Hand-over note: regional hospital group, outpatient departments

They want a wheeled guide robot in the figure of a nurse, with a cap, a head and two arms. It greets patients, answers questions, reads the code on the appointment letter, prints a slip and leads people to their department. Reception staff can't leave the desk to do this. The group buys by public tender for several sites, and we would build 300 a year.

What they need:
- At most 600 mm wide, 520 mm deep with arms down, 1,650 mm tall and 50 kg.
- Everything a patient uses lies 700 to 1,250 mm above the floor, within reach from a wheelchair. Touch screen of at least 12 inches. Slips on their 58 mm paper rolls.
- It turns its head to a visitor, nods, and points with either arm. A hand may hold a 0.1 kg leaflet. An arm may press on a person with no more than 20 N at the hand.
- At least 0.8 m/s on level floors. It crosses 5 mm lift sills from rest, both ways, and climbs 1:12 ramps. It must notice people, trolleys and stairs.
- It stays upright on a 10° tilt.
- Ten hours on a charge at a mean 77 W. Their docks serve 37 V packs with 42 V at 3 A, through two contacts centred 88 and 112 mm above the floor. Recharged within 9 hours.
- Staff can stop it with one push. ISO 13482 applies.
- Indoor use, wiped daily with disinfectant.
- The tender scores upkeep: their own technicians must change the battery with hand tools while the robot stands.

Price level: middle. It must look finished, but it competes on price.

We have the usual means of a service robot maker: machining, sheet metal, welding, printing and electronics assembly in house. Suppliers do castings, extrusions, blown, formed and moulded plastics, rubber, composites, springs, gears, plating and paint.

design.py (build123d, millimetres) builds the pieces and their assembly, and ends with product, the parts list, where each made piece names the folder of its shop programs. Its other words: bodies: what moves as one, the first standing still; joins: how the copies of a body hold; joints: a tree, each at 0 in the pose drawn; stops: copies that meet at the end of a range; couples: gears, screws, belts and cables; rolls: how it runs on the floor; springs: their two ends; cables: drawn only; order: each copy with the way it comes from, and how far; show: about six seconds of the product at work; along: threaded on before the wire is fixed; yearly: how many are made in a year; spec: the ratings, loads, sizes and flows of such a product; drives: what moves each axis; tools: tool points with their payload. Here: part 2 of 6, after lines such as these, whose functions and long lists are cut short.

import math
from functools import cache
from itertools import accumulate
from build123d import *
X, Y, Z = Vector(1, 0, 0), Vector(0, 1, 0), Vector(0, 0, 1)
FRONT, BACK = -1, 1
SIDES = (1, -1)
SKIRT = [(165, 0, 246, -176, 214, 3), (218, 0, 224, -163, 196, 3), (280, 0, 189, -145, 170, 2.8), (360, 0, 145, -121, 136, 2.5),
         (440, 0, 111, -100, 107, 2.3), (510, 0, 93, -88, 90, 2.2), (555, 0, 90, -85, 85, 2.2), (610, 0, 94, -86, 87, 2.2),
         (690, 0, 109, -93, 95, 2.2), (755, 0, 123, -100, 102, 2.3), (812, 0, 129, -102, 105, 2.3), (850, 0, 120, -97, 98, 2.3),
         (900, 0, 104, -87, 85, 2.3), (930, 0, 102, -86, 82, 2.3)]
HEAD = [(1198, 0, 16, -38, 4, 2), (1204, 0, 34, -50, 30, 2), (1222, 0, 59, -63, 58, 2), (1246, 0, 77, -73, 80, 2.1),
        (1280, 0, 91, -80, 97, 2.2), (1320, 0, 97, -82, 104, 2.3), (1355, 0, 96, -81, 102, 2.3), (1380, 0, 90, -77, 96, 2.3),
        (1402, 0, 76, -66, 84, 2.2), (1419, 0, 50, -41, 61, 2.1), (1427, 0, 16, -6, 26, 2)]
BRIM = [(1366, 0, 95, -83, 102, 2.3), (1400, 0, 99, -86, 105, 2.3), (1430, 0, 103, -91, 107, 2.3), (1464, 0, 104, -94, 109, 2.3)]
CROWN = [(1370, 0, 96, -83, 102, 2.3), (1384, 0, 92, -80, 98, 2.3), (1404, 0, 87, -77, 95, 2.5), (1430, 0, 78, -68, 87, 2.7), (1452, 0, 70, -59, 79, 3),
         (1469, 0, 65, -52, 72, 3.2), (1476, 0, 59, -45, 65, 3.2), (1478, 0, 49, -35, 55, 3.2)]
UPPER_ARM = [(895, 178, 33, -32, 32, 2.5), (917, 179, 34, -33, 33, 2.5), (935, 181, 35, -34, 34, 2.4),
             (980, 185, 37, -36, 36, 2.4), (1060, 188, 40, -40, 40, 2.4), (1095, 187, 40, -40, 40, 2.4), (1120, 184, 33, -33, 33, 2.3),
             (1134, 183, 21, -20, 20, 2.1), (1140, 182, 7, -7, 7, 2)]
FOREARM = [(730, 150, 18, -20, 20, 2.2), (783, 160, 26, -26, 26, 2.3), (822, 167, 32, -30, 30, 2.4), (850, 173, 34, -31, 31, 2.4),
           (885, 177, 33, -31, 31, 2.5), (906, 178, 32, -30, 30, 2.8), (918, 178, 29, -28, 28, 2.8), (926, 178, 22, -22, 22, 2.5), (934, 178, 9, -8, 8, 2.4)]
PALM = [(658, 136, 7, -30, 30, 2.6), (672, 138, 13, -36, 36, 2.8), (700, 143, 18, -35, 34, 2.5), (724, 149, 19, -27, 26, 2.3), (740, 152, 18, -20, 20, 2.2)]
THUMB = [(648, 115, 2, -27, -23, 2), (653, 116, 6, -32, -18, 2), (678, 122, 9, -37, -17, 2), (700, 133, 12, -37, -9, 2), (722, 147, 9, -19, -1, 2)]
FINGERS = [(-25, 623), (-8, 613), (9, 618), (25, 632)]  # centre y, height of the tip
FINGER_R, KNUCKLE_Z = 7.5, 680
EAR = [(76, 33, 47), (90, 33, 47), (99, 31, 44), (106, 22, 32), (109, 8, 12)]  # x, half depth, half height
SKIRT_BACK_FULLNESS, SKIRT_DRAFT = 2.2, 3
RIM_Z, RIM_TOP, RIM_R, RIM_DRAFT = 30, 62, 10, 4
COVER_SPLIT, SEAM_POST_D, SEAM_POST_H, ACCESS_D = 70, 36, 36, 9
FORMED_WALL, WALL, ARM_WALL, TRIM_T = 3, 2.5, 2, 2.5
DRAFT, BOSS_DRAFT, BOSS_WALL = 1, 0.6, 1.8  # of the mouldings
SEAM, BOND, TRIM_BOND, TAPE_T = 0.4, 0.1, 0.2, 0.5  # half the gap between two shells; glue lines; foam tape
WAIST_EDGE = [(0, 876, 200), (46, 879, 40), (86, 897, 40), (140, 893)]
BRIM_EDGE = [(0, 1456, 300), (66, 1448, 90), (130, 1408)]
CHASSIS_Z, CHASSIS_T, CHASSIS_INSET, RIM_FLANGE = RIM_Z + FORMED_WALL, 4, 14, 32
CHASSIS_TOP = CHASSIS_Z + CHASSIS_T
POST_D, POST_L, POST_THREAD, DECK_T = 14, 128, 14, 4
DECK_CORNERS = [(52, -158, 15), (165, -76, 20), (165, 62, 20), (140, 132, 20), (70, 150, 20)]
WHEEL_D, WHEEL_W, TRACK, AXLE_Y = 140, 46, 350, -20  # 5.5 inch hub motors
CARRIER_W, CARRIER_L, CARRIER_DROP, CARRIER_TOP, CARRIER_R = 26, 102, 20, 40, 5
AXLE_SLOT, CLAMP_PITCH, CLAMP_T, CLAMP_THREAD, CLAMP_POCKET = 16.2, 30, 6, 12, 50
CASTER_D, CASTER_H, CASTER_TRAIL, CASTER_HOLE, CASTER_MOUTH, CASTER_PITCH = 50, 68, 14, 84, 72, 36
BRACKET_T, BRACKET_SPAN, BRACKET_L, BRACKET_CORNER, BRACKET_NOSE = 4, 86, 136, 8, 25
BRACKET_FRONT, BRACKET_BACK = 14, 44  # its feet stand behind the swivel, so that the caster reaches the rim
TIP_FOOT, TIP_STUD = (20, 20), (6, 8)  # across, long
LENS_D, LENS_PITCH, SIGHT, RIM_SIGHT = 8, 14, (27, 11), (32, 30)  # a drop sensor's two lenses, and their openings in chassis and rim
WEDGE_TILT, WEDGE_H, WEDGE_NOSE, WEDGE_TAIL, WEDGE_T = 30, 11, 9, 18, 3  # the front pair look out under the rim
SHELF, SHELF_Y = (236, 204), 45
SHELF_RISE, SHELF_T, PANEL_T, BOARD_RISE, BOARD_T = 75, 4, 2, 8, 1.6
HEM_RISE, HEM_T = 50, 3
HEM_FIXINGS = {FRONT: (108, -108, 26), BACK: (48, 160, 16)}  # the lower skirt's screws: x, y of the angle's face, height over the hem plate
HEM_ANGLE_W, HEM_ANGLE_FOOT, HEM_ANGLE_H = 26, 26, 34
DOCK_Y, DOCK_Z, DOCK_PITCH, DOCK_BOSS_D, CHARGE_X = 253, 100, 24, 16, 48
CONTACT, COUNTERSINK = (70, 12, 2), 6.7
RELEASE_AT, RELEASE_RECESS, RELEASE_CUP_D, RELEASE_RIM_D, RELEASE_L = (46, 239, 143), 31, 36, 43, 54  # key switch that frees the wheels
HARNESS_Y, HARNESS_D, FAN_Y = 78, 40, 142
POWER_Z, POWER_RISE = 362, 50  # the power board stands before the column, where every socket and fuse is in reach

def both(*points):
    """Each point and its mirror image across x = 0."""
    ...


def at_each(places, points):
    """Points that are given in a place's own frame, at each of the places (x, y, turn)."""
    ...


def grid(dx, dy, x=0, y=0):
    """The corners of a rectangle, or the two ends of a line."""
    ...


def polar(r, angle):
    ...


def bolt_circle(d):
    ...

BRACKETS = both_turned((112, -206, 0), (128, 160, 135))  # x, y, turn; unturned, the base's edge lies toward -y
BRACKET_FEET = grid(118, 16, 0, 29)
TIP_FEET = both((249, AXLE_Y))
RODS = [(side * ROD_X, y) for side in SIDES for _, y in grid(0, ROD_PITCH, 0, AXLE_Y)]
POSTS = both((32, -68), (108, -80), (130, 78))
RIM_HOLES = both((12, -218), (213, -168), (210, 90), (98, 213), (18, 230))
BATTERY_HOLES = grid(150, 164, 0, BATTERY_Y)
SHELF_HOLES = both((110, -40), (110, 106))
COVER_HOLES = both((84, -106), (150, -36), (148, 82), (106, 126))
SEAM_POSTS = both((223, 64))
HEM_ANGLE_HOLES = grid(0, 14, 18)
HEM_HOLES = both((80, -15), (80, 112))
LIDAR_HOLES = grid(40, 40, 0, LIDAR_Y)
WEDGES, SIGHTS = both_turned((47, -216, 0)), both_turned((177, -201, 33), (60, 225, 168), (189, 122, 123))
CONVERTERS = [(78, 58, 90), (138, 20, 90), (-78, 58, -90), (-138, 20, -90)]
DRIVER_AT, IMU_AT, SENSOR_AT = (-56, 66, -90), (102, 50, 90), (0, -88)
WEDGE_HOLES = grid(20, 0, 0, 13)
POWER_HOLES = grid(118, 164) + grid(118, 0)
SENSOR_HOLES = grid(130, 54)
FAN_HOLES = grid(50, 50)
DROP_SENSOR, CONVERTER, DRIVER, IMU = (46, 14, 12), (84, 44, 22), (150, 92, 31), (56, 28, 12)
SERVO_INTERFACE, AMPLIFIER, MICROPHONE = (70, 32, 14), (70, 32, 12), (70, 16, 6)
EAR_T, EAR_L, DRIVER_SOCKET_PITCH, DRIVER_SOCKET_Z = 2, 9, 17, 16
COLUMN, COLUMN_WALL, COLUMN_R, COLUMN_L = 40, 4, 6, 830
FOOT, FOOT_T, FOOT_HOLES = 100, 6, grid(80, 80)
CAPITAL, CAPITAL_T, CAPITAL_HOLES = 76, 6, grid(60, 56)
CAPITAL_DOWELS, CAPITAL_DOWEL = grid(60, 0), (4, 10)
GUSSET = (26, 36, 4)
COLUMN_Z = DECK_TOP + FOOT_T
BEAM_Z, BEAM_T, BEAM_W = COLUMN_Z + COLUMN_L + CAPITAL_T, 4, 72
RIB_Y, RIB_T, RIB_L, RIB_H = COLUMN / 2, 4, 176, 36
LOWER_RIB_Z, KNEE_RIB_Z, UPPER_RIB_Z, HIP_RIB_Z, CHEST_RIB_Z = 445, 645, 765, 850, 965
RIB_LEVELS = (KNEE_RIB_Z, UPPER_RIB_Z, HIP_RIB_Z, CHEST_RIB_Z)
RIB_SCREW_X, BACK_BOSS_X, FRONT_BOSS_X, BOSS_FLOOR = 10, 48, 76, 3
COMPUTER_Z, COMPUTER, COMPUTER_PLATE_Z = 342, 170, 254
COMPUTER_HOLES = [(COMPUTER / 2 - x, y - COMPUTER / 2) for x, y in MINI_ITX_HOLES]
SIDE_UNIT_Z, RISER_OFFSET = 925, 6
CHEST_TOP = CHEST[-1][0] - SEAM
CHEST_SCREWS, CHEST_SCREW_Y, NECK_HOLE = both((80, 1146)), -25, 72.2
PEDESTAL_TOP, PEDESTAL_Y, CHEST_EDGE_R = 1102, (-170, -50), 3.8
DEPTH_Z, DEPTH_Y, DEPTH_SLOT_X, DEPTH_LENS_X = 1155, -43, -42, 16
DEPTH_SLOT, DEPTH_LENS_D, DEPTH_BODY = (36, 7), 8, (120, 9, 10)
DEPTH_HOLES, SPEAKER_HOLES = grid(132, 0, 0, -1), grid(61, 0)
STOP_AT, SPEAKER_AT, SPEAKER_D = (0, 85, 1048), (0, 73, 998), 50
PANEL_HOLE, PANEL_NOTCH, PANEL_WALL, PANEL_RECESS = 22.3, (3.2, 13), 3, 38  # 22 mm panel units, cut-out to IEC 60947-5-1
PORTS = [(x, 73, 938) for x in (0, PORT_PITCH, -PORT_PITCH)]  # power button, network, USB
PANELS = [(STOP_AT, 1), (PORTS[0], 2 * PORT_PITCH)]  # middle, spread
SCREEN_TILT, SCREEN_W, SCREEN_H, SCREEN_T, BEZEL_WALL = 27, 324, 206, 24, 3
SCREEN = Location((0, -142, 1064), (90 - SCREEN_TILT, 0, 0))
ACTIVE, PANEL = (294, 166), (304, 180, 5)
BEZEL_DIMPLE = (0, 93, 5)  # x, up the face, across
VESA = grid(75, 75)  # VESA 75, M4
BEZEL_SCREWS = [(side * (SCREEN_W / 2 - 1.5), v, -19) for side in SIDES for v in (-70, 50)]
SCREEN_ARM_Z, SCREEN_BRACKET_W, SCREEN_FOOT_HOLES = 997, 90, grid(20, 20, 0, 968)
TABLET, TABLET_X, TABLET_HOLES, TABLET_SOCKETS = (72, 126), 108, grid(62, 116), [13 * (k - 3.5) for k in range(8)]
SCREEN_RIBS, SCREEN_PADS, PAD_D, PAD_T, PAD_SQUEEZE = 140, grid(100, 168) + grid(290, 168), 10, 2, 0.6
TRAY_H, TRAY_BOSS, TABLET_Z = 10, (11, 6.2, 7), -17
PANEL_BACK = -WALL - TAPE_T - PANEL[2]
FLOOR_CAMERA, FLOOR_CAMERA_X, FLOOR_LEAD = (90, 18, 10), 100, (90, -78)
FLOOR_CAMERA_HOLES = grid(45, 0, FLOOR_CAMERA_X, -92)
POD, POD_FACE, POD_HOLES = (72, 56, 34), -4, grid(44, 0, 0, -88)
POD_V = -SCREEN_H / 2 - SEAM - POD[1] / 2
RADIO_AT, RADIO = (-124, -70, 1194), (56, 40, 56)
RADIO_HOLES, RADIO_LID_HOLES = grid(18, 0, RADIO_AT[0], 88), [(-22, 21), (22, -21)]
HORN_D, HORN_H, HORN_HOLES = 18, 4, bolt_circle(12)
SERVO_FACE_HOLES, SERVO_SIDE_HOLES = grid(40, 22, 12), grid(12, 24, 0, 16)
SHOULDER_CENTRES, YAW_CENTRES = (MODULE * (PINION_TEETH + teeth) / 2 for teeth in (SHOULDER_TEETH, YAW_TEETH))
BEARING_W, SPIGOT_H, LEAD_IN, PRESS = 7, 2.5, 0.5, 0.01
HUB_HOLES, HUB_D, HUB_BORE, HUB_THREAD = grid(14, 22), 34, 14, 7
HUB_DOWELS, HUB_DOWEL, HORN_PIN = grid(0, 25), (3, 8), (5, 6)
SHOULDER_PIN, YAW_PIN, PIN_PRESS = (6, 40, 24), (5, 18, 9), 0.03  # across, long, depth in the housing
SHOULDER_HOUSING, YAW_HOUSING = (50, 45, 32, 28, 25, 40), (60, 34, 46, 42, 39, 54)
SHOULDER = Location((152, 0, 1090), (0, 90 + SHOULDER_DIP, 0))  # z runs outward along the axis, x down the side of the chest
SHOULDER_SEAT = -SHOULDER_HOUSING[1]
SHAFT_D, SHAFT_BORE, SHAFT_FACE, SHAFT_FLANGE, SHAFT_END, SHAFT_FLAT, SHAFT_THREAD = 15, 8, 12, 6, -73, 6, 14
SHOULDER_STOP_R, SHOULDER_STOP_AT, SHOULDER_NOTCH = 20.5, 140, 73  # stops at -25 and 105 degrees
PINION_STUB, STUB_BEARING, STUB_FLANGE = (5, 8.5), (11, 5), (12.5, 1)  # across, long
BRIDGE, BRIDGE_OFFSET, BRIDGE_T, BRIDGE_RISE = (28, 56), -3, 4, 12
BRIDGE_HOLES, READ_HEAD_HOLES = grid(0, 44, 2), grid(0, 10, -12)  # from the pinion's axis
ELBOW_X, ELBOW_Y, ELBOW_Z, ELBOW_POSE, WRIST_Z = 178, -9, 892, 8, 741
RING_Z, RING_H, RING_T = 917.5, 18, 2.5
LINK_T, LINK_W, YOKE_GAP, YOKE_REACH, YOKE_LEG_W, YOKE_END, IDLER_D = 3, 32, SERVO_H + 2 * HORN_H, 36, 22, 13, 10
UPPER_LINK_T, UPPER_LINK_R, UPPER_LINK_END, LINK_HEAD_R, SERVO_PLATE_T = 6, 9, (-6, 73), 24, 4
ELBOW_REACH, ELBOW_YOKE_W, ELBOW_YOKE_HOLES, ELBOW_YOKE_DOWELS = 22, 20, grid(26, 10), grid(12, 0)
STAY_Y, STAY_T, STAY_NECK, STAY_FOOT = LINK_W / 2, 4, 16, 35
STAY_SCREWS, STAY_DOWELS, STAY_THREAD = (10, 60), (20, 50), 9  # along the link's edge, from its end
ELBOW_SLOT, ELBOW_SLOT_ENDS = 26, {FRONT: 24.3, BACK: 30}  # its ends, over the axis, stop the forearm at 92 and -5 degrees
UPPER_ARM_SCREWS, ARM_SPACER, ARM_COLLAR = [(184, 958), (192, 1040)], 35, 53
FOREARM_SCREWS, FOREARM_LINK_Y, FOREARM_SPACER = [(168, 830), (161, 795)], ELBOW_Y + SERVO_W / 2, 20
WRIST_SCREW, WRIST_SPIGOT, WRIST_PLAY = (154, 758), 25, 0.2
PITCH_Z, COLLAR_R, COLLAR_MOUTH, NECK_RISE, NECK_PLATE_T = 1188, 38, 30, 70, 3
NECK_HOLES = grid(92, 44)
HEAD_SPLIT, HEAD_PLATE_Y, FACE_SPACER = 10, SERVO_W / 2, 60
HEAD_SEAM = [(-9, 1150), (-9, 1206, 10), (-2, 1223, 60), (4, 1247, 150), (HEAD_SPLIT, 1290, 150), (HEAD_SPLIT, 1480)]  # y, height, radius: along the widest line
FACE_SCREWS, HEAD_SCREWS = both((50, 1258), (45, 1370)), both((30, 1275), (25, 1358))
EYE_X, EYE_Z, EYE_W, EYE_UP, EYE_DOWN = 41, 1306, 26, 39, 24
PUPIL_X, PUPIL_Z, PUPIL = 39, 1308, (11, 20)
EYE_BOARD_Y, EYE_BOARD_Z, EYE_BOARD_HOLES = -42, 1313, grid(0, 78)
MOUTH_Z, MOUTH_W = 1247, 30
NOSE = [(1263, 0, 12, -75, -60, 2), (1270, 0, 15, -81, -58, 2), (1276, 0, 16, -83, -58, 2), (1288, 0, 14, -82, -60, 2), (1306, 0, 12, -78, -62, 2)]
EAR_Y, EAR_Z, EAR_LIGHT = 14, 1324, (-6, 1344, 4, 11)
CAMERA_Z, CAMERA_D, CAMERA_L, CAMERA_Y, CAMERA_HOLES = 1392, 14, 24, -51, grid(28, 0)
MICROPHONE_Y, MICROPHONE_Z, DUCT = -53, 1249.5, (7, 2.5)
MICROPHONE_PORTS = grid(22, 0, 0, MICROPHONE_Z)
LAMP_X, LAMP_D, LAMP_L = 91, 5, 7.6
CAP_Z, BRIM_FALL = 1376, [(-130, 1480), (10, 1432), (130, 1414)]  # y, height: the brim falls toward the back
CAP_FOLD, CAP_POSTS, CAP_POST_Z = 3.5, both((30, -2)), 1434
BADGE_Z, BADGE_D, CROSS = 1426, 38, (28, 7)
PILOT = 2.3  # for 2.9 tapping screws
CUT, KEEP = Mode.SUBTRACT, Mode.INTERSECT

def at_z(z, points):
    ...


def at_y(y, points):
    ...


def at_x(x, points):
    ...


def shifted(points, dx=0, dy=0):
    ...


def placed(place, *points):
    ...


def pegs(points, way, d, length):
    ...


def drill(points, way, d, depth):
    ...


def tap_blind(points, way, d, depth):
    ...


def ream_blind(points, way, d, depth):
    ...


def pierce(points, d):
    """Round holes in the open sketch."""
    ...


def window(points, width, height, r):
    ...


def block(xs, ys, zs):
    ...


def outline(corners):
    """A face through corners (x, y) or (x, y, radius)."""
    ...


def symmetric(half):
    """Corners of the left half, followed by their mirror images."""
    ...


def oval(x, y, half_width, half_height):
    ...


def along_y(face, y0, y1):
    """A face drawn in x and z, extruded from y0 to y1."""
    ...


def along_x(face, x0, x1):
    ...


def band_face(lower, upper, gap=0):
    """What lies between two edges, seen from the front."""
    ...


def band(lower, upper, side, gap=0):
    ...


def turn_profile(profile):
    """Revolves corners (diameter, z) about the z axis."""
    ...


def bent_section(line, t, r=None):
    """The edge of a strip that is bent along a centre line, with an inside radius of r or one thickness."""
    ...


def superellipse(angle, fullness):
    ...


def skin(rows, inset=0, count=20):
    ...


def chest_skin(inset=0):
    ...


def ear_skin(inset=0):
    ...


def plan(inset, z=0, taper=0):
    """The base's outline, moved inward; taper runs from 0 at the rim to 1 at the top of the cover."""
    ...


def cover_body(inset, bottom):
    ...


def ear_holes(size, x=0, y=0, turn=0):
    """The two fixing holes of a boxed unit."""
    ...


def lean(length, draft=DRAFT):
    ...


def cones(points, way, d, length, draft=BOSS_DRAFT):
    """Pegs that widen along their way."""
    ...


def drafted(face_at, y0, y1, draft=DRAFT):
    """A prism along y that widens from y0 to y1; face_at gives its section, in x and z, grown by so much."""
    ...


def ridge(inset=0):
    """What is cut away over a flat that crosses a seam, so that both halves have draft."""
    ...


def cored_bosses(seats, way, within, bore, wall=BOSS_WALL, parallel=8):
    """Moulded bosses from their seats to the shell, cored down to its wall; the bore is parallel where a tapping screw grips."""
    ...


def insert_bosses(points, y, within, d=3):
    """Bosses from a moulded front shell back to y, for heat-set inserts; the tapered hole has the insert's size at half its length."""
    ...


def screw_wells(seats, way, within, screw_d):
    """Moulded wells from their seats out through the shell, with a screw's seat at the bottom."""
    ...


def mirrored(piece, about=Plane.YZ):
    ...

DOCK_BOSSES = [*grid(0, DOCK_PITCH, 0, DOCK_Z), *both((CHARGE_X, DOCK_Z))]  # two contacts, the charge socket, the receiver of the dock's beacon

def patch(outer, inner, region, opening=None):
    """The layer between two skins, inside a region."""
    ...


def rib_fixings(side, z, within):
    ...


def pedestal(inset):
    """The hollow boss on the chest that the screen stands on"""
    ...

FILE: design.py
@cache
def chest_body(inset):
    flat = SHOULDER * ridge(inset) & block((112, 300), (-150, 150), (CHEST_RIB_Z, 1200))
    with BuildPart() as part:
        add(chest_skin(inset))
        add([flat, flat.mirror(Plane.YZ)], mode=CUT)
        flats = [face for face in part.faces().filter_by(GeomType.PLANE) if abs(face.center().X) > 112]
        fillet([edge for face in flats for edge in face.edges().filter_by(GeomType.LINE, reverse=True)], CHEST_EDGE_R - inset)
        add(Pos(0, 0, CHEST_TOP) * ridge(inset), mode=CUT)
    return part.part


def chest_with_pedestal(inset):
    with BuildPart() as part:
        add(chest_body(inset))
        add(pedestal(inset))
        fillet(part.edges(Select.NEW), CHEST_EDGE_R - WALL + inset)
    return part.part


def chest_half(side):
    within, body = chest_skin(WALL / 2), chest_with_pedestal if side == FRONT else chest_body
    with BuildPart() as part:
        add(patch(body(0), body(WALL), band(WAIST_EDGE, [(0, 1200)], side, SEAM)))
        drill([(0, 0, CHEST_TOP - 6)], Z, NECK_HOLE, 10)
        add([place * pegs([(0, 0, -5)], Z, SHOULDER_HOUSING[0] + 2, 10)[0] for place in (SHOULDER, Rot(0, 0, 180) * SHOULDER)], mode=CUT)
        rib_fixings(side, CHEST_RIB_Z, within)
        if side == FRONT:
            insert_bosses(CHEST_SCREWS, CHEST_SCREW_Y, within, 4)
        else:
            screw_wells(at_y(CHEST_SCREW_Y, CHEST_SCREWS), Y, within, 4)
    return part.part


def slot_face(x, y, length, width):
    with BuildSketch() as sketch:
        with Locations((x, y)):
            SlotOverall(length, width)
    return sketch.face()


def make_chest_front():
    with BuildPart() as part:
        add(chest_half(FRONT))
        for points, d in ((VESA, 6), ([(0, 0)], 34)):  # cored along the mould's pull
            drill([point + Y * 14 for point in placed(SCREEN, *at_z(-SCREEN_T - WALL / 2, points))], -Y, d, 28)
        cored_bosses(at_y(DEPTH_Y, shifted(DEPTH_HOLES, 0, DEPTH_Z)), -Y, chest_skin(WALL * 0.7), PILOT)
        add(along_y(slot_face(0, DEPTH_Z, 128, 10), DEPTH_Y, -80) - chest_skin(1), mode=CUT)
        add(along_y(slot_face(DEPTH_SLOT_X, DEPTH_Z, *DEPTH_SLOT), DEPTH_Y, -80), mode=CUT)
        drill([(DEPTH_LENS_X, DEPTH_Y, DEPTH_Z)], -Y, DEPTH_LENS_D, 40)
    return part.part


def panel_recess(at, spread, more=0, floor=0):
    """The hollow of a flat panel in the back, grown by so much at its sides and its floor."""
    x, y, z = at
    return drafted(lambda wider: slot_face(x, z, spread + PANEL_RECESS + 2 * (more + wider), PANEL_RECESS + 2 * (more + wider)), y - floor, y + 20, 3 * DRAFT)


def make_chest_back():
    within, seat = chest_skin(WALL / 2), Vector(SPEAKER_AT)
    with BuildPart() as part:
        add(chest_half(BACK))
        for panel in PANELS:  # open behind for a spanner
            add(panel_recess(*panel, WALL, PANEL_WALL) & chest_skin(WALL / 4))
            add(panel_recess(*panel), mode=CUT)
        panel_holes([STOP_AT, *PORTS])
        add((cones([seat], Y, SPEAKER_D - 1, 30)[0] - cones([seat], Y, SPEAKER_D - 3.6, 30, -BOSS_DRAFT)[0]) & within)  # the speaker's baffle ring
        cored_bosses([seat + p for p in at_y(0, SPEAKER_HOLES)], Y, within, PILOT)
        grille = [(0, 0), *(polar(9, a) for a in range(0, 360, 60)), *(polar(18, a) for a in range(0, 360, 30))]
        drill([seat + p for p in at_y(0, grille)], Y, 3.5, 20)
    return part.part


def make_neck_collar():
    """One of two like halves; its top is a ball about the pitch axis, and its groove takes the chest's top."""
    foot, inner, floor = CHEST_TOP + BOND - PITCH_Z, COLLAR_R - WALL, NECK_HOLE / 2 - BOND
    lip = foot - WALL - 1
    throat = (COLLAR_MOUTH, math.sqrt(inner ** 2 - COLLAR_MOUTH ** 2))
    top = throat[1] + WALL
    mouth = (math.sqrt(COLLAR_R ** 2 - top ** 2), top)
    with BuildPart() as part:
        with BuildSketch(Plane.XZ):
            with BuildLine():
                Polyline((COLLAR_R, 0), (COLLAR_R, foot), (floor, foot), (floor, lip), (COLLAR_R, lip),
                         (COLLAR_R, lip - 2), (inner - 2, lip - 2), (inner - 2, foot + 1), (inner, foot + 3), (inner, 0))
                RadiusArc((inner, 0), throat, -inner)
                Polyline(throat, (COLLAR_MOUTH, top), mouth)
                RadiusArc(mouth, (COLLAR_R, 0), COLLAR_R)
            make_face()
            pierce([(COLLAR_R, -3), (COLLAR_R, -14)], 1.6)  # ring grooves
        revolve(axis=Axis.Z, revolution_arc=180)
        add(block((-50, 50), (0, SEAM), (-50, 50)), mode=CUT)
    return part.part


WEDGE_FACE = Location((0, 0, WEDGE_H), (-WEDGE_TILT, 0, 0))


def make_sensor_wedge():
    """Two cheeks tilt a drop sensor toward -y, and it looks out between them"""
    (length, width, _), (run, rise) = DROP_SENSOR, polar(DROP_SENSOR[1] / 2, WEDGE_TILT)
    section = [(-WEDGE_NOSE, 0), (WEDGE_TAIL, 0), (WEDGE_TAIL, WEDGE_T), (run, WEDGE_T, 2), (run, WEDGE_H - rise), (-run, WEDGE_H + rise), (-WEDGE_NOSE, WEDGE_H - 2)]
    with BuildPart() as part:
        extrude(Plane.YZ * outline(section), length / 2, both=True)
        add(block((EAR_L - length / 2, length / 2 - EAR_L), (-width, run - 2), (0, 2 * WEDGE_H)), mode=CUT)
        add([WEDGE_FACE * pilot for pilot in pegs(at_z(0, ear_holes(DROP_SENSOR)), -Z, PILOT, 9)], mode=CUT)
        drill(at_z(0, WEDGE_HOLES), Z, 3.6, WEDGE_T)
    return part.part


def make_seam_post():
    """Backs both halves of the base cover at their seam"""
    with BuildPart() as part:
        turn_profile([(4.8, 0), (SEAM_POST_D, 0), (SEAM_POST_D, SEAM_POST_H, 2), (SEAM_POST_D - 6, SEAM_POST_H), (SEAM_POST_D - 6, 6, 2), (4.8, 6)])
    return part.part


def panel_holes(seats):
    """Cut-outs for 22 mm panel units that face the back."""
    drill(seats, -Y, PANEL_HOLE, PANEL_WALL)
    add([block((x - PANEL_NOTCH[0] / 2, x + PANEL_NOTCH[0] / 2), (y - PANEL_WALL, y), (z, z + PANEL_NOTCH[1])) for x, y, z in seats], mode=CUT)


def make_dock_insulator():
    with BuildPart() as part:
        with BuildSketch(Plane.XZ.offset(-DOCK_Y)):
            with Locations((0, DOCK_Z)):
                RectangleRounded(122, 50, 8)
            with Locations(RELEASE_AT[::2]):
                Circle(RELEASE_RIM_D / 2)
        extrude(amount=20)
        add(cover_body(-BOND, RIM_TOP), mode=CUT)
        add(pegs(at_y(DOCK_Y, DOCK_BOSSES), -Y, DOCK_BOSS_D - 0.4, 12))
        for _, z in DOCK_BOSSES[:2]:
            add(along_y(slot_face(0, z, CONTACT[0] + 0.6, CONTACT[1] + 0.6), DOCK_Y - 1, DOCK_Y), mode=CUT)
        drill(at_y(DOCK_Y, DOCK_BOSSES[:2]), -Y, 3.4, 12)
        drill(at_y(DOCK_Y, DOCK_BOSSES[2:]), -Y, 11.2, 12)
        add(pegs(at_y(DOCK_Y, [RELEASE_AT[::2]]), -Y, RELEASE_CUP_D - 0.4, DOCK_Y - RELEASE_AT[1] + PANEL_WALL))  # cup of the release switch
        drill([RELEASE_AT], Y, RELEASE_RECESS, 20)
        panel_holes([RELEASE_AT])
    return part.part


# ---------------------------------------------------------------- screen, in its own frame: x across, y up its face, z out of it
def make_screen_bezel():
    with BuildPart() as part:
        with BuildSketch(Plane.XY.offset(-SCREEN_T)):
            RectangleRounded(SCREEN_W, SCREEN_H, 8)
        extrude(amount=SCREEN_T, taper=DRAFT)
        fillet(part.edges().group_by(Axis.Z)[-1], 3)
        with BuildPart(mode=CUT) as room:
            with BuildSketch(Plane.XY.offset(-SCREEN_T)):
                RectangleRounded(SCREEN_W - 2 * BEZEL_WALL, SCREEN_H - 2 * BEZEL_WALL, 5)
            extrude(amount=SCREEN_T - WALL, taper=DRAFT)
            fillet(room.edges().group_by(Axis.Z)[-1], WALL / 2)
        with BuildSketch():
            RectangleRounded(ACTIVE[0] + 1, ACTIVE[1] + 1, 1)
        extrude(amount=-2 * WALL, mode=CUT)
        with BuildSketch(Plane.XY.offset(0.5 - WALL)) as ribs:  # they locate and carry the display
            with Locations(*grid(200, 0)):
                Rectangle(1.5, SCREEN_H - BEZEL_WALL)
            with Locations(*grid(0, 60)):
                Rectangle(SCREEN_W - BEZEL_WALL, 1.5)
            Rectangle(PANEL[0] + 1, PANEL[1] + 0.6, mode=CUT)
        extrude([-face for face in ribs.faces()], 0.5 - WALL - PANEL_BACK, taper=DRAFT)
        drill(at_z(0, [BEZEL_DIMPLE[:2]]), -Z, BEZEL_DIMPLE[2], 1)
        for point in BEZEL_SCREWS:
            out = X * math.copysign(1, point[0])
            drill([point], out, 6.4, 5)
            drill([point], -out, 3.4, 5)
    return part.part


def make_screen_back():
    width, height = (size - 2 * (BEZEL_WALL + SEAM) for size in (SCREEN_W, SCREEN_H))
    with BuildPart() as part:
        with BuildSketch(Plane.XY.offset(-SCREEN_T)):
            RectangleRounded(width, height, 5)
        extrude(amount=TRAY_H, taper=DRAFT)
        with BuildPart(mode=CUT) as room:
            for z, less in ((WALL, 2 * lean(TRAY_H - WALL)), (TRAY_H, 0)):
                with BuildSketch(Plane.XY.offset(z - SCREEN_T)):
                    RectangleRounded(width - 3.4 - less, height - 3.4 - less, 3.3)
            loft(ruled=True)
            fillet(room.edges().group_by(Axis.Z)[0], 0.8)
        with BuildSketch(Plane.XY.offset(1 - SCREEN_T)):  # ribs, parted for the cables
            with Locations(*grid(width / 2 + 11, SCREEN_RIBS)):
                Rectangle(width / 2 - 13, 1.5)
        extrude(amount=TRAY_H - 1.5, taper=DRAFT)
        with BuildSketch(Plane.XY.offset(1 - SCREEN_T)):
            with Locations(*((math.copysign(width - TRAY_BOSS[0] - 1, x) / 2, v) for x, v, _ in BEZEL_SCREWS)):
                Rectangle(*TRAY_BOSS[:2])
        extrude(amount=TRAY_BOSS[2], taper=DRAFT)
        for point in BEZEL_SCREWS:
            drill([point], X * -math.copysign(1, point[0]), PILOT, TRAY_BOSS[0])
        seats = at_z(TABLET_Z, shifted(TABLET_HOLES, TABLET_X))
        add(cones(seats, -Z, 5.5, 5))
        drill(seats, -Z, 1.7, 5.4)
        posts = at_z(PANEL_BACK - PAD_T + PAD_SQUEEZE, SCREEN_PADS)  # behind the display's frame
        rise = posts[0].Z + SCREEN_T - WALL
        add(cones(posts, -Z, PAD_D - 1, rise + 1))
        add(cones(posts, -Z, PAD_D - 4, rise, -BOSS_DRAFT), mode=CUT)
        for points, d in ((VESA, 4.8), (POD_HOLES + RADIO_HOLES + FLOOR_CAMERA_HOLES, 3.4), ([(0, 0)], 36), ([FLOOR_LEAD], 11), ([(0, -88), (RADIO_AT[0], 88)], 6)):
            drill(at_z(-SCREEN_T, points), Z, d, WALL)
    return part.part


def make_scanner_pod():
    width, height, depth = POD
    with BuildPart() as part:
        with BuildSketch(Plane.XY.offset(POD_FACE)):
            with Locations((0, POD_V)):
                RectangleRounded(width, height, 5)
        extrude(amount=-depth)
        add(block((-28, 28), (POD_V, -80), (-SCREEN_T, -SCREEN_T - 10)))  # tongue behind the screen
        with BuildSketch(Plane.XY.offset(POD_FACE)):
            with Locations((0, POD_V)):
                RectangleRounded(width - 2 * WALL, height - 2 * WALL, 3)
        extrude(amount=WALL - depth, mode=CUT)
        drill(at_z(-SCREEN_T, POD_HOLES), -Z, PILOT, 8.5)
        add(block((-3, 3), (POD_V, -84), (-SCREEN_T, -SCREEN_T - 7)), mode=CUT)  # cable way
    return part.part


def make_scanner_frame():
    with BuildPart() as part:
        with BuildSketch():
            RectangleRounded(POD[0] - 6, POD[1] - 6, 3)
            RectangleRounded(POD[0] - 15, POD[1] - 15, 2, mode=CUT)
        extrude(amount=PANEL_T)
    return part.part


def make_radio_box():
    (x, y, z), (width, depth, height) = RADIO_AT, RADIO
    back = y + depth / 2
    with BuildPart() as part:
        with Locations(RADIO_AT):
            Box(*RADIO)
        fillet(part.edges().filter_by(Axis.Y), 3)
        fillet(part.edges().group_by(Axis.Y)[0], 2)
        add(SCREEN * block((x - 14, x + 14), (60, 133), (-SCREEN_T, -SCREEN_T - 9)))  # stalk behind the screen
        add(block((x - width / 2 + WALL, x + width / 2 - WALL), (back - depth + WALL, back), (z - height / 2 + WALL, z + height / 2 - WALL)), mode=CUT)
        add(SCREEN * block((x - 3, x + 3), (84, 140), (-SCREEN_T, -SCREEN_T - 6)), mode=CUT)  # cable way
        seats = at_y(back, shifted(RADIO_LID_HOLES, x, z))
        add(pegs(seats, -Y, 10, depth - WALL))
        drill(seats, -Y, PILOT, 10)
        add([SCREEN * pilot for pilot in pegs(at_z(-SCREEN_T, RADIO_HOLES), -Z, PILOT, 7.8)], mode=CUT)
    return part.part


def make_radio_lid():
    with BuildPart() as part:
        with BuildSketch():
            RectangleRounded(RADIO[0], RADIO[2], 3)
            pierce(RADIO_LID_HOLES, 3.4)
        extrude(amount=PANEL_T)
    return part.part


# ---------------------------------------------------------------- head
def eye_prism(more=0):
    """An egg shape, taller above its widest line than below."""
    points = [Vector(EYE_X + (EYE_W + more) * u, EYE_Z + ((EYE_UP if v > 0 else EYE_DOWN) + more) * v)
              for u, v in (superellipse(angle, 2 if angle < 180 else 2.5) for angle in range(0, 360, 30))]
    return along_y(Face(Wire([Edge.make_spline(points, periodic=True)])), -20, -120)


def pupil_prism(more=0):
    return along_y(oval(PUPIL_X, PUPIL_Z, PUPIL[0] + more, PUPIL[1] + more), -20, -120)


@cache
def head_body(inset=0):
    return skin(HEAD, inset) - Pos(0, HEAD_SPLIT, HEAD[-1][0] - SEAM) * ridge(inset)


def head_side(side, gap=SEAM):
    """All that lies before or behind the head's seam."""
    return along_x(outline([*shifted(HEAD_SEAM, side * gap), (side * 150, HEAD_SEAM[-1][1]), (side * 150, HEAD_SEAM[0][1])]), -150, 150)


def nose(inset=0):
    return Pos(0, inset, 0) * skin(NOSE, count=10)


def neck_room(side, more=0):
    """Round the collar's ball; in the back half it runs on straight to the seam."""
    r = COLLAR_R + 1.5 + more
    with BuildPart() as room:
        with BuildSketch(Plane.XY.offset(PITCH_Z)):
            with BuildLine():
                ThreePointArc((r, 0), polar(r, side * 45), (0, side * r))
                Polyline((0, side * r), (0, -side * r), (r, -side * r), (r, 0))
            make_face()
        revolve(axis=Axis((0, 0, PITCH_Z), Y))
    return room.part


def ear_notch(more=0):
    """The back of the head passes round the ears, so that it comes off while they stay on the face"""
    depth, height = (size + 2 * SEAM + more for size in EAR[0][1:])
    return along_x(oval(EAR_Y - 1, EAR_Z, depth + 1, height), -150, 150)


def head_half(side):
    return patch(head_body(), head_body(WALL), head_side(side), neck_room(side))


MICROPHONE_HOLES = ear_holes(MICROPHONE, 0, MICROPHONE_Z)
EYE_BOARD_SCREWS = both(*shifted(EYE_BOARD_HOLES, EYE_X, EYE_BOARD_Z))


def make_face_shell():
    within = skin(HEAD, WALL / 2)
    with BuildPart() as part:
        add(head_half(FRONT))
        add(nose() - within)
        add(nose(WALL), mode=CUT)
        add([eye_prism(), eye_prism().mirror(Plane.YZ)], mode=CUT)
        with BuildSketch(Plane.XZ.offset(50)):
            smile = Edge.make_three_point_arc((-MOUTH_W / 2, MOUTH_Z + 5), (0, MOUTH_Z), (MOUTH_W / 2, MOUTH_Z + 5))
            SlotArc(smile, 5)
        extrude(amount=40, mode=CUT)
        drill([(0, CAMERA_Y, CAMERA_Z)], -Y, CAMERA_D, 60)
        for side in SIDES:  # seats of the ears' lamps
            drill(at_x(side * (LAMP_X - 1), [EAR_LIGHT[:2]]), X * side, LAMP_D + 2 * BOND, 10)
        cored_bosses(at_y(MICROPHONE_Y, MICROPHONE_HOLES) + at_y(CAMERA_Y, shifted(CAMERA_HOLES, 0, CAMERA_Z)), -Y, within, PILOT)
        insert_bosses(FACE_SCREWS, HEAD_PLATE_Y - FACE_SPACER, within)
        insert_bosses(EYE_BOARD_SCREWS, EYE_BOARD_Y, within)
        add([post - within for post in cones(at_z(CAP_POST_Z, CAP_POSTS), -Z, PILOT + 2 * BOSS_WALL + 1, 15)])  # they carry the cap
        drill(at_z(CAP_POST_Z, CAP_POSTS), -Z, PILOT, 9)
    return part.part


def make_head_back():
    with BuildPart() as part:
        add(head_half(BACK))
        add(ear_notch(), mode=CUT)
        screw_wells(at_y(HEAD_PLATE_Y + SERVO_PLATE_T, HEAD_SCREWS), Y, skin(HEAD, WALL / 2), 3)
    return part.part


@cache
def make_left_eye_lens():
    with BuildPart() as part:
        add(patch(skin(HEAD, WALL + BOND), skin(HEAD, WALL + 1.6), eye_prism(2)))  # flange behind the face
        add(patch(skin(HEAD, -0.5), skin(HEAD, WALL + 0.8), eye_prism(-0.3)))
        add(pupil_prism(0.2) - skin(HEAD, 1), mode=CUT)
    return part.part


def make_right_eye_lens():
    return mirrored(make_left_eye_lens())


@cache
def make_left_pupil():
    return patch(skin(HEAD, -0.8), skin(HEAD, 1 - BOND), pupil_prism())


def make_right_pupil():
    return mirrored(make_left_pupil())

def make_mouth_grille():
    """Dark backing behind the smile, with a duct to each microphone."""
    ends = at_y(MICROPHONE_Y - PAD_T + PAD_SQUEEZE, MICROPHONE_PORTS)
    with BuildPart() as part:
        add(patch(skin(HEAD, WALL + BOND), skin(HEAD, WALL + 1.6), along_y(slot_face(0, MOUTH_Z + 2, MOUTH_W + 16, 18), -40, -120)))
        add([duct & skin(HEAD, WALL + 0.8) for duct in pegs(ends, -Y, DUCT[0], 40)])
        drill(ends, -Y, DUCT[1], 40)
    return part.part


def ear_light_prism(more=0):
    y, z, depth, height = EAR_LIGHT
    return along_x(oval(y, z, depth + more, height + more), 96.5, 120)


@cache
def make_left_ear():
    with BuildPart() as part:
        add(ear_skin())
        add(skin(HEAD, -BOND) & head_side(FRONT, 0), mode=CUT)
        add(skin(HEAD, WALL), mode=CUT)
        add(ear_skin(ARM_WALL), mode=CUT)
        add(ear_light_prism(BOND), mode=CUT)
    return part.part


def make_right_ear():
    return mirrored(make_left_ear())


@cache
def make_left_ear_light():
    return patch(ear_skin(-0.5), ear_skin(ARM_WALL), ear_light_prism())


def make_right_ear_light():
    return mirrored(make_left_ear_light())


def cross_prism(more=0):
    arm, bar = CROSS[0] / 2 + more, CROSS[1] / 2 + more
    corners = symmetric([(bar, -arm), (bar, -bar), (arm, -bar), (arm, bar), (bar, bar), (bar, arm)])
    return along_y(outline(shifted(corners, dy=BADGE_Z)), -50, -120)


def under_brim_edge(foot, drop=0):
    """All that lies between a height and the brim's arched top edge."""
    fall = shifted(BRIM_FALL, dy=-drop)
    return along_y(band_face([(0, foot)], shifted(BRIM_EDGE, dy=-drop)), -150, 150) & along_x(outline([*fall, (fall[-1][0], 1300), (fall[0][0], 1300)]), -150, 150)


def crown(inset=0):
    return skin(CROWN, inset, 28)


def above(z):
    return block((-150, 150), (-150, 150), (z, 1600))


def make_cap():
    """One skin: the crown runs down round the head and folds up into the brim."""
    with BuildPart() as part:
        add(skin(BRIM, count=8) & under_brim_edge(CAP_Z))
        add(skin(BRIM, ARM_WALL, 8) & above(CAP_Z + CAP_FOLD), mode=CUT)
        add(crown() & above(CAP_Z + CAP_FOLD - 1))
        add(crown(ARM_WALL), mode=CUT)
        add(patch(skin(BRIM, -1.5, 8), skin(BRIM, 1, 8), cross_prism()))
        drill([(0, CAMERA_Y, CAMERA_Z)], -Y, CAMERA_D, 60)
        screw_wells(at_z(CAP_POST_Z, CAP_POSTS), Z, crown(ARM_WALL / 2), 3)
    return part.part


def make_badge():
    return patch(skin(BRIM, -1.3, 8), skin(BRIM, -BOND, 8), pegs([(0, -50, BADGE_Z)], -Y, BADGE_D, 70)[0], cross_prism(0.3))


# ---------------------------------------------------------------- arms, drawn hanging straight on the robot's left
def arm_side(side, foot):
    return block((100, 260), (side * SEAM / 2, side * 60), (foot, 1200))


def upper_arm_half(side):
    """Open below, where it covers the top of the forearm."""
    within = skin(UPPER_ARM, ARM_WALL / 2)
    with BuildPart() as part:
        add(skin(UPPER_ARM))
        add(SHOULDER * pegs([(0, 0, -5)], Z, ARM_COLLAR + 2 * WALL, 30)[0])  # collar round the shoulder hub
        add(arm_side(side, RING_Z), mode=KEEP)
        add(skin(UPPER_ARM, ARM_WALL), mode=CUT)
        add(SHOULDER * Rot(180, 0, 0) * ridge(1.5), mode=CUT)
        add(SHOULDER * pegs([(0, 0, 0)], Z, ARM_COLLAR, 26)[0], mode=CUT)
        if side == FRONT:
            insert_bosses(UPPER_ARM_SCREWS, STAY_Y - ARM_SPACER, within)
        else:
            screw_wells(at_y(STAY_Y + STAY_T, UPPER_ARM_SCREWS), Y, within, 3)
    return part.part


@cache
def make_left_upper_arm_front():
    return upper_arm_half(FRONT)


@cache
def make_left_upper_arm_back():
    return upper_arm_half(BACK)


def make_right_upper_arm_front():
    return mirrored(make_left_upper_arm_front())


def make_right_upper_arm_back():
    return mirrored(make_left_upper_arm_back())


@cache
def make_elbow_ring_a():
    """Half a ring: in front on the left arm, behind on the right."""
    return patch(skin(UPPER_ARM, -RING_T), skin(UPPER_ARM, -BOND), block((100, 260), (-SEAM / 2, -60), (RING_Z, RING_Z + RING_H)))


def make_elbow_ring_b():
    return mirrored(make_elbow_ring_a(), Plane.XZ)


@cache
def forearm_body(inset):
    """One smooth skin from the wrist to the dome over the elbow."""
    return skin(FOREARM, inset, 32) - Location((PALM[-1][1], 0, WRIST_Z), (180, 0, 0)) * ridge(inset)


def elbow_slot(side, more=0):
    half, floor = ELBOW_SLOT / 2 + more, ELBOW_SLOT_ENDS[side] - more
    return along_y(outline(shifted(symmetric([(half, floor, 3), (half, 60)]), ELBOW_X, ELBOW_Z)), 0, side * 60)


def wrist_spigot(more, z0, z1):
    return pegs([(PALM[-1][1], 0, WRIST_Z + z0)], Z, WRIST_SPIGOT + 2 * more, z1 - z0)[0]


def forearm_half(side):
    within = forearm_body(ARM_WALL / 2)
    with BuildPart() as part:
        add(patch(forearm_body(0), forearm_body(ARM_WALL), arm_side(side, 700), elbow_slot(side)))
        add(wrist_spigot(WRIST_PLAY, -1, ARM_WALL + 1), mode=CUT)
        if side == FRONT:
            insert_bosses(FOREARM_SCREWS, FOREARM_LINK_Y - FOREARM_SPACER, within)
            insert_bosses([WRIST_SCREW], FOREARM_LINK_Y, within)
        else:
            screw_wells(at_y(FOREARM_LINK_Y + SERVO_PLATE_T, [*FOREARM_SCREWS, WRIST_SCREW]), Y, within, 3)
    return part.part


@cache
def make_left_forearm_front():
    return forearm_half(FRONT)


@cache
def make_left_forearm_back():
    return forearm_half(BACK)


def make_right_forearm_front():
    return mirrored(make_left_forearm_front())


def make_right_forearm_back():
    return mirrored(make_left_forearm_back())


def finger_rows(y, tip):
    """A finger curls inward from the knuckle to its round tip."""
    length = KNUCKLE_Z - tip
    stations = [(tip, 0.22, 0.25), (tip + 4, 0.2, 0.75), (tip + 0.35 * length, 0.09, 0.92), (tip + 0.7 * length, 0.02, 1), (KNUCKLE_Z + 6, -0.02, 1)]
    return [(z, 138 - curl * length, size * FINGER_R * 1.1, y - size * FINGER_R, y + size * FINGER_R, 2) for z, curl, size in stations]


@cache
def make_left_hand():
    with BuildPart() as part:
        add(skin(PALM, count=10))
        for y, tip in FINGERS:
            add(skin(finger_rows(y, tip), count=16))
        add(skin(THUMB, count=16))
        add(wrist_spigot(0, -2, 6))
        (x, z), root = WRIST_SCREW, PALM[-1][1]
        tongue = outline([(root - 7, WRIST_Z + 4), (root + 7, WRIST_Z + 4), (x + 7, z + 7, 6), (x - 7, z + 7, 6)])
        add(along_y(tongue, FOREARM_LINK_Y, FOREARM_LINK_Y + SERVO_PLATE_T))  # clamped between the forearm's halves
        drill(at_y(FOREARM_LINK_Y, [WRIST_SCREW]), Y, 3.6, SERVO_PLATE_T)
        add(skin(PALM, WALL, 10) & block((100, 200), (-50, 50), (KNUCKLE_Z - 12, WRIST_Z - 6)), mode=CUT)
        drill([(root, -2, WRIST_Z + 6)], -Z, 9, 16)  # lets the powder out
    return part.part


def make_right_hand():
    return mirrored(make_left_hand())


# ---------------------------------------------------------------- frame and links from sheet
CONVERTER_HOLES = [p for place in CONVERTERS for p in ear_holes(CONVERTER, *place)]
BRACKET_HOLES = at_each(BRACKETS, BRACKET_FEET)
HEM_ANGLES = both(*((x, y, -side * 90) for side, (x, y, _) in HEM_FIXINGS.items()))  # x, y, turn
HEM_ANGLE_FEET = [(x + across, y + math.copysign(along, turn)) for x, y, turn in HEM_ANGLES for along, across in HEM_ANGLE_HOLES]


def caster_notches():
    """Room for the casters to swivel, open toward the base's edge"""
    with BuildSketch() as sketch:
        with Locations(*level(0, BRACKETS)):
            Circle(CASTER_HOLE / 2)
            Rectangle(CASTER_MOUTH, CASTER_HOLE, align=(Align.CENTER, Align.MAX))
    return sketch.sketch


def make_chassis_plate():
    with BuildPart() as part:
        with BuildSketch():
            add(Face(plan(CHASSIS_INSET)))
            add(caster_notches(), mode=CUT)
            window(grid(TRACK, 0, 0, AXLE_Y), WHEEL_W + 8, WHEEL_D - 4, 5)
            pierce(RODS + POSTS, 6.6)
            window(level(0, SIGHTS), *SIGHT, 2)
            window(at_each(WEDGES, [(0, -15)]), SIGHT[0], 34, 2)
            pierce(TIP_FEET, TIP_STUD[0])
            pierce(BRACKET_HOLES + RIM_HOLES + BATTERY_HOLES + SHELF_HOLES + SEAM_POSTS, 4)
            pierce(at_each(SIGHTS, ear_holes(DROP_SENSOR)) + at_each(WEDGES, WEDGE_HOLES), 3)
        extrude(amount=CHASSIS_T)
    return part.part


def make_deck():
    with BuildPart() as part:
        with BuildSketch():
            add(outline(symmetric(DECK_CORNERS)))
            pierce(RODS + POSTS, 6.6)
            pierce(FOOT_HOLES, 9)
            pierce([(0, HARNESS_Y)], HARNESS_D)
            pierce(LIDAR_HOLES, 4.5)
            pierce(SHELF_HOLES + BATTERY_HOLES, ACCESS_D)
            pierce(COVER_HOLES + HEM_HOLES, 4)
            pierce(ear_holes(IMU, *IMU_AT), 3)
        extrude(amount=DECK_T)
    return part.part


CASTER_BRACKET_LINE = symmetric([(-BRACKET_L / 2, BRACKET_T / 2), (-BRACKET_SPAN / 2, BRACKET_T / 2), (-BRACKET_SPAN / 2, CASTER_H - CHASSIS_TOP + BRACKET_T / 2)])


def make_caster_bracket():
    """Its nose points to -y and carries the caster out to the rim."""
    nose, end, root = BRACKET_NOSE, BRACKET_L / 2, BRACKET_SPAN / 2 - 2 * BRACKET_T
    with BuildPart() as part:
        extrude(Plane.XZ * bent_section(CASTER_BRACKET_LINE, BRACKET_T), BRACKET_L, both=True)
        with BuildSketch():
            add(outline(symmetric([(nose, -nose, 4), (root, BRACKET_FRONT, 2), (end, BRACKET_FRONT, BRACKET_CORNER), (end, BRACKET_BACK, BRACKET_CORNER)])))
        extrude(amount=CASTER_H, mode=KEEP)
        drill(at_z(0, BRACKET_FEET), Z, 5, BRACKET_T)
        drill(at_z(CASTER_H - CHASSIS_TOP, grid(CASTER_PITCH, CASTER_PITCH)), Z, 4, BRACKET_T)
    return part.part


def make_axle_clamp():
    with BuildPart() as part:
        with BuildSketch():
            RectangleRounded(CARRIER_W, CLAMP_PITCH + 16, 3)
            pierce(grid(0, CLAMP_PITCH), 5.5)
        extrude(amount=CLAMP_T)
    return part.part


def make_board_shelf():
    with BuildPart() as part:
        with BuildSketch():
            with Locations((0, SHELF_Y)):
                RectangleRounded(*SHELF, 8)
            pierce(SHELF_HOLES, 4.5)
            pierce(ear_holes(DRIVER, *DRIVER_AT), 3)
        extrude(amount=SHELF_T)
    return part.part


def make_hem_plate():
    _, _, half, front, back, fullness = SKIRT[1]
    margin = 8
    points = []
    for angle in range(90, 450, 15):
        depth, n = (back, SKIRT_BACK_FULLNESS) if angle % 360 < 180 else (-front, fullness)
        u, v = superellipse(angle, n)
        points.append(Vector(u * (half - margin - abs(v) * depth * math.tan(math.radians(SKIRT_DRAFT))), v * (depth - margin)))
    with BuildPart() as part:
        with BuildSketch():
            add(Face(Wire([Edge.make_spline(points, periodic=True)])))
            window([(0, 28)], CAPITAL + 14, 146, 6)
            pierce([(0, FAN_Y)], 57)
            pierce(HEM_HOLES, 4.5)
            pierce(COVER_HOLES + SHELF_HOLES + BATTERY_HOLES, ACCESS_D)
            pierce(CONVERTER_HOLES + HEM_ANGLE_FEET + shifted(SENSOR_HOLES, *SENSOR_AT) + shifted(FAN_HOLES, 0, FAN_Y), 3)
        extrude(amount=HEM_T)
    return part.part


HEM_ANGLE_LINE = [(BRACKET_T / 2, HEM_ANGLE_H), (BRACKET_T / 2, BRACKET_T / 2), (HEM_ANGLE_FOOT, BRACKET_T / 2)]


def make_hem_angle():
    with BuildPart() as part:
        extrude(Plane.XZ * bent_section(HEM_ANGLE_LINE, BRACKET_T), HEM_ANGLE_W / 2, both=True)
        drill(at_z(0, HEM_ANGLE_HOLES), Z, 3.6, BRACKET_T)
        for side, d in ((FRONT, 3.6), (BACK, 4)):
            drill([(0, 0, HEM_FIXINGS[side][2])], X, d, BRACKET_T)
    return part.part


def make_column_foot():
    with BuildPart() as part:
        with BuildSketch():
            RectangleRounded(FOOT + 4, FOOT + 4, 10)
            pierce(FOOT_HOLES, 9)
            pierce([(0, 0)], 20)
        extrude(amount=FOOT_T)
    return part.part


def make_column_capital():
    with BuildPart() as part:
        with BuildSketch():
            RectangleRounded(CAPITAL, CAPITAL, 8)
            pierce(CAPITAL_HOLES, 5)
            pierce(CAPITAL_DOWELS, CAPITAL_DOWEL[0] - PRESS)
            pierce([(0, 0)], 20)
        extrude(amount=CAPITAL_T)
    return part.part


def make_gusset():
    reach, height, t = GUSSET
    with BuildPart() as part:
        extrude(outline([(5, 0), (reach, 0), (reach, 5), (5, height), (0, height), (0, 5)]), t)
    return part.part


RIB_SCREWS = both(*((RIB_SCREW_X, z) for z in (COMPUTER_PLATE_Z, LOWER_RIB_Z, *RIB_LEVELS)))
SIDE_UNIT_HOLES = ear_holes(AMPLIFIER, 0, SIDE_UNIT_Z, 90)
COLUMN_HOLES = [(at_y(COLUMN / 2, RIB_SCREWS), -Y, 4), (at_y(-COLUMN / 2, SCREEN_FOOT_HOLES), Y, 4),
                *((at_x(side * COLUMN / 2, SIDE_UNIT_HOLES), X * -side, 3) for side in SIDES)]


def make_column():
    with BuildPart() as part:
        with BuildSketch():
            RectangleRounded(COLUMN, COLUMN, COLUMN_R)
            RectangleRounded(COLUMN - 2 * COLUMN_WALL, COLUMN - 2 * COLUMN_WALL, COLUMN_R - COLUMN_WALL, mode=CUT)
        extrude(amount=COLUMN_L)
        for points, way, d in COLUMN_HOLES:
            drill([p - Z * COLUMN_Z for p in points], way, d, COLUMN_WALL)
    return part.part


def rib_holes(z):
    pierce(both((RIB_SCREW_X, z)), 4.5)
    pierce(both((BACK_BOSS_X, z)), 4)
    pierce(both((FRONT_BOSS_X, z)), 3.6)


def make_rib():
    with BuildPart() as part:
        with BuildSketch():
            RectangleRounded(RIB_L, RIB_H, 12)
            rib_holes(0)
        extrude(amount=RIB_T)
    return part.part


def make_computer_plate():
    """The lowest rib, carried down to hold the navigation computer behind it and the power board before it."""
    low, high = COMPUTER_PLATE_Z - COMPUTER_Z, LOWER_RIB_Z - COMPUTER_Z
    with BuildPart() as part:
        with BuildSketch():
            add(outline(symmetric([(RIB_L / 2, low - 8, 12), (RIB_L / 2, high + 14, 12)])))
            window(grid(60, 0), 42, 140, 10)
            rib_holes(high)
            pierce(both((RIB_SCREW_X, low)), 4.5)
            pierce(COMPUTER_HOLES + shifted(POWER_HOLES, dy=POWER_Z - COMPUTER_Z), 3)
        extrude(amount=RIB_T)
    return part.part


def reaching(place, start, way, axis, value):
    """Where a line, given in a place's own frame, reaches a value of x or z."""
    a, b = ((place * Pos(p)).position for p in (Vector(start), Vector(start) + way))
    return a + (b - a) * ((value - a.dot(axis)) / (b - a).dot(axis))


BEAM_LINE = symmetric([(-p.X, p.Z - BEAM_Z) for p in ((SHOULDER * Pos(-28, 0, SHOULDER_SEAT - BEAM_T / 2)).position,
                                                    reaching(SHOULDER, (0, 0, SHOULDER_SEAT - BEAM_T / 2), X, Z, BEAM_Z + BEAM_T / 2))])


def drive_holes(housing, servo):
    """Holes for a bearing housing on the origin and for its servo."""
    with BuildSketch() as sketch:
        Circle(housing[2] / 2 + 0.1)
        with Locations(*bolt_circle(housing[5])):
            Circle(1.7)
        with Locations(servo):
            Circle(HORN_D / 2 + 1)
            with Locations(*SERVO_FACE_HOLES):
                Circle(1.55)  # the play in these holes sets the mesh
    return sketch.sketch


def make_shoulder_beam():
    holes = drive_holes(SHOULDER_HOUSING, Pos(SHOULDER_CENTRES, 0))
    with BuildPart() as part:
        extrude(Plane.XZ * bent_section(BEAM_LINE, BEAM_T), BEAM_W / 2, both=True)
        for turn in (0, 180):
            seat = Location((0, 0, -BEAM_Z), (0, 0, turn)) * SHOULDER * Pos(0, 0, SHOULDER_SEAT)
            extrude(seat * holes, -BEAM_T, mode=CUT)
            add([seat * hole for hole in pegs(at_z(0, shifted(BRIDGE_HOLES, SHOULDER_CENTRES)), -Z, 3, BEAM_T)], mode=CUT)
        drill(at_z(0, CAPITAL_HOLES), Z, 5.5, BEAM_T)
        drill(at_z(0, CAPITAL_DOWELS), Z, CAPITAL_DOWEL[0] + 0.1, BEAM_T)
        drill(at_z(0, NECK_HOLES), Z, 4, BEAM_T)
    return part.part


def make_pinion_bridge():
    """The origin lies on the pinion's axis; the play round its screws lets the stub centre it."""
    with BuildPart() as part:
        with BuildSketch():
            with Locations((BRIDGE_OFFSET, 0)):
                RectangleRounded(*BRIDGE, 4)
            pierce([(0, 0)], STUB_BEARING[0] - PRESS)
            pierce(BRIDGE_HOLES, 3.6)
            pierce(READ_HEAD_HOLES, 2.5)
        extrude(amount=BRIDGE_T)
    return part.part


YAW_SERVO = Location((0, YAW_CENTRES, 0))


def make_neck_plate():
    with BuildPart() as part:
        with BuildSketch():
            add(outline(symmetric([(54, -32, 8), (54, 30, 8), (40, YAW_CENTRES + 18, 8)])))
            add(drive_holes(YAW_HOUSING, YAW_SERVO), mode=CUT)
            pierce(NECK_HOLES, 4.5)
        extrude(amount=NECK_PLATE_T)
    return part.part


BRACKET_MIDDLE = -SCREEN_T - WALL - BRACKET_T / 2
SCREEN_BRACKET_LINE = [(-(COLUMN + BRACKET_T) / 2, SCREEN_FOOT_HOLES[0][1] - 10 - SCREEN_ARM_Z), (-(COLUMN + BRACKET_T) / 2, 0),
                       *((p.Y, p.Z - SCREEN_ARM_Z) for p in (reaching(SCREEN, (0, 0, BRACKET_MIDDLE), Y, Z, SCREEN_ARM_Z), (SCREEN * Pos(0, 46, BRACKET_MIDDLE)).position))]
SCREEN_BRACKET = Location((0, 0, SCREEN_ARM_Z), (0, 0, 90))


def make_screen_bracket():
    own = SCREEN_BRACKET.inverse()
    with BuildPart() as part:
        extrude(Plane.XZ * bent_section(SCREEN_BRACKET_LINE, BRACKET_T), SCREEN_BRACKET_W / 2, both=True)
        for points, d in ((VESA, 4), ([(0, 0)], 50)):
            add([own * SCREEN * hole for hole in pegs(at_z(-SCREEN_T - WALL, points), -Z, d, BRACKET_T)], mode=CUT)
        add([own * hole for hole in pegs(at_y(-COLUMN / 2, SCREEN_FOOT_HOLES), -Y, 4.5, BRACKET_T)], mode=CUT)
        drill([(-66, 0, -BRACKET_T / 2)], Z, 36, BRACKET_T)
    return part.part


def yoke_line(reach):
    return symmetric([(-(YOKE_GAP + LINK_T) / 2, -20), (-(YOKE_GAP + LINK_T) / 2, reach + LINK_T / 2)])


def yoke(reach, leg, *web_holes):
    """The axis runs along x: the horn is pinned and screwed to one leg, the idler bearing sits in the other."""
    with BuildPart() as part:
        extrude(Plane.XZ * bent_section(yoke_line(reach), LINK_T), LINK_W, both=True)
        extrude(Plane.YZ * outline(symmetric(leg)), YOKE_GAP, both=True, mode=KEEP)
        drill(at_x(0, HORN_HOLES), -X, 3, YOKE_GAP)
        drill([(0, 0, 0)], -X, HORN_PIN[0] - PRESS, YOKE_GAP)
        drill([(0, 0, 0)], X, IDLER_D - PRESS, YOKE_GAP)
        for points, d in web_holes:
            drill(at_z(reach, points), Z, d, LINK_T)
    return part.part


def make_yoke():
    leg = [(YOKE_LEG_W / 2, -YOKE_END, 2), (YOKE_LEG_W / 2, 15, 10), (LINK_W / 2, 26, 10), (LINK_W / 2, 2 * YOKE_REACH)]
    return yoke(YOKE_REACH, leg, (HUB_HOLES, 3.4), (HUB_DOWELS, HUB_DOWEL[0] + 0.1), ([(0, 0)], HUB_BORE))


def make_elbow_yoke():
    half = ELBOW_YOKE_W / 2
    return yoke(ELBOW_REACH, [(half, -half, half - 1), (half, 2 * ELBOW_REACH)], (ELBOW_YOKE_HOLES, 3.4), (ELBOW_YOKE_DOWELS, HUB_DOWEL[0] + 0.1))


LINK_BEND_X = 157
UPPER_LINK_LINE = [UPPER_LINK_END, *((p.X - ELBOW_X, p.Z - ELBOW_Z) for p in (reaching(SHOULDER, (0, 0, SHAFT_FACE + UPPER_LINK_T / 2), X, X, LINK_BEND_X),
                                                                              (SHOULDER * Pos(-3, 0, SHAFT_FACE + UPPER_LINK_T / 2)).position))]


def along_link(distances):
    """Places on the middle of the upper link's edge, as x and height from the elbow."""
    end, bend = (Vector(p) for p in UPPER_LINK_LINE[:2])
    return [tuple(end + (bend - end).normalized() * s)[:2] for s in distances]


def make_upper_arm_link():
    hub = Plane(Pos(-ELBOW_X, 0, -ELBOW_Z) * SHOULDER * Pos(0, 0, SHAFT_FACE))
    with BuildPart() as part:
        extrude(Plane.XZ * bent_section(UPPER_LINK_LINE, UPPER_LINK_T, UPPER_LINK_R), LINK_W / 2, both=True)
        with BuildSketch(hub):
            Circle(LINK_HEAD_R)
            add(outline([(0, 0), polar(60, 180 - SHOULDER_NOTCH), (-60, 0), polar(60, 180 + SHOULDER_NOTCH)]), mode=CUT)  # the stop pin's arc
            Circle(SHOULDER_STOP_R - SHOULDER_PIN[0] / 2 - 0.5)
        extrude(amount=UPPER_LINK_T)
        with BuildSketch(hub):
            Circle(HUB_BORE / 2 + 0.1)
            with Locations(*HUB_HOLES):
                Circle(1.7)
        extrude(amount=UPPER_LINK_T, mode=CUT)
        for side in SIDES:  # one edge takes the left arm's stay, the other the right's
            tap_blind(at_y(side * STAY_Y, along_link(STAY_SCREWS)), Y * -side, 3, STAY_THREAD)
            ream_blind(at_y(side * STAY_Y, along_link(STAY_DOWELS)), Y * -side, HUB_DOWEL[0] - PRESS, HUB_DOWEL[1] - LINK_T)
    return part.part


def make_elbow_stay():
    """Joins the elbow's yoke to the upper link's edge, and carries the upper arm's shells."""
    foot, neck, half = STAY_FOOT / 2, STAY_NECK / 2, ELBOW_YOKE_W / 2
    blade = [(neck, 48, 20), (14, 66, 10), (0, 95, 30), (0, 122, 20), (23, 146, 5), (15, 158, 5), (-22, 137, 6), (-13, 76, 20), (-neck, 56, 20)]
    with BuildPart() as part:
        with BuildSketch():
            add(outline([(foot, -half, 4), (foot, half, 4), (neck, half + 1, 4), *blade, (-neck, half + 1, 4), (-foot, half, 4), (-foot, -half, 4)]))
            pierce(ELBOW_YOKE_HOLES, 3)
            pierce(ELBOW_YOKE_DOWELS, HUB_DOWEL[0] - PRESS)
            pierce(along_link(STAY_DOWELS), HUB_DOWEL[0] + 0.1)
            pierce(along_link(STAY_SCREWS) + shifted(UPPER_ARM_SCREWS, -ELBOW_X, -ELBOW_Z), 3.6)
        extrude(amount=STAY_T)
    return part.part


def servo_side_holes(way):
    pierce([(x, way * y) for x, y in SERVO_SIDE_HOLES], 3)
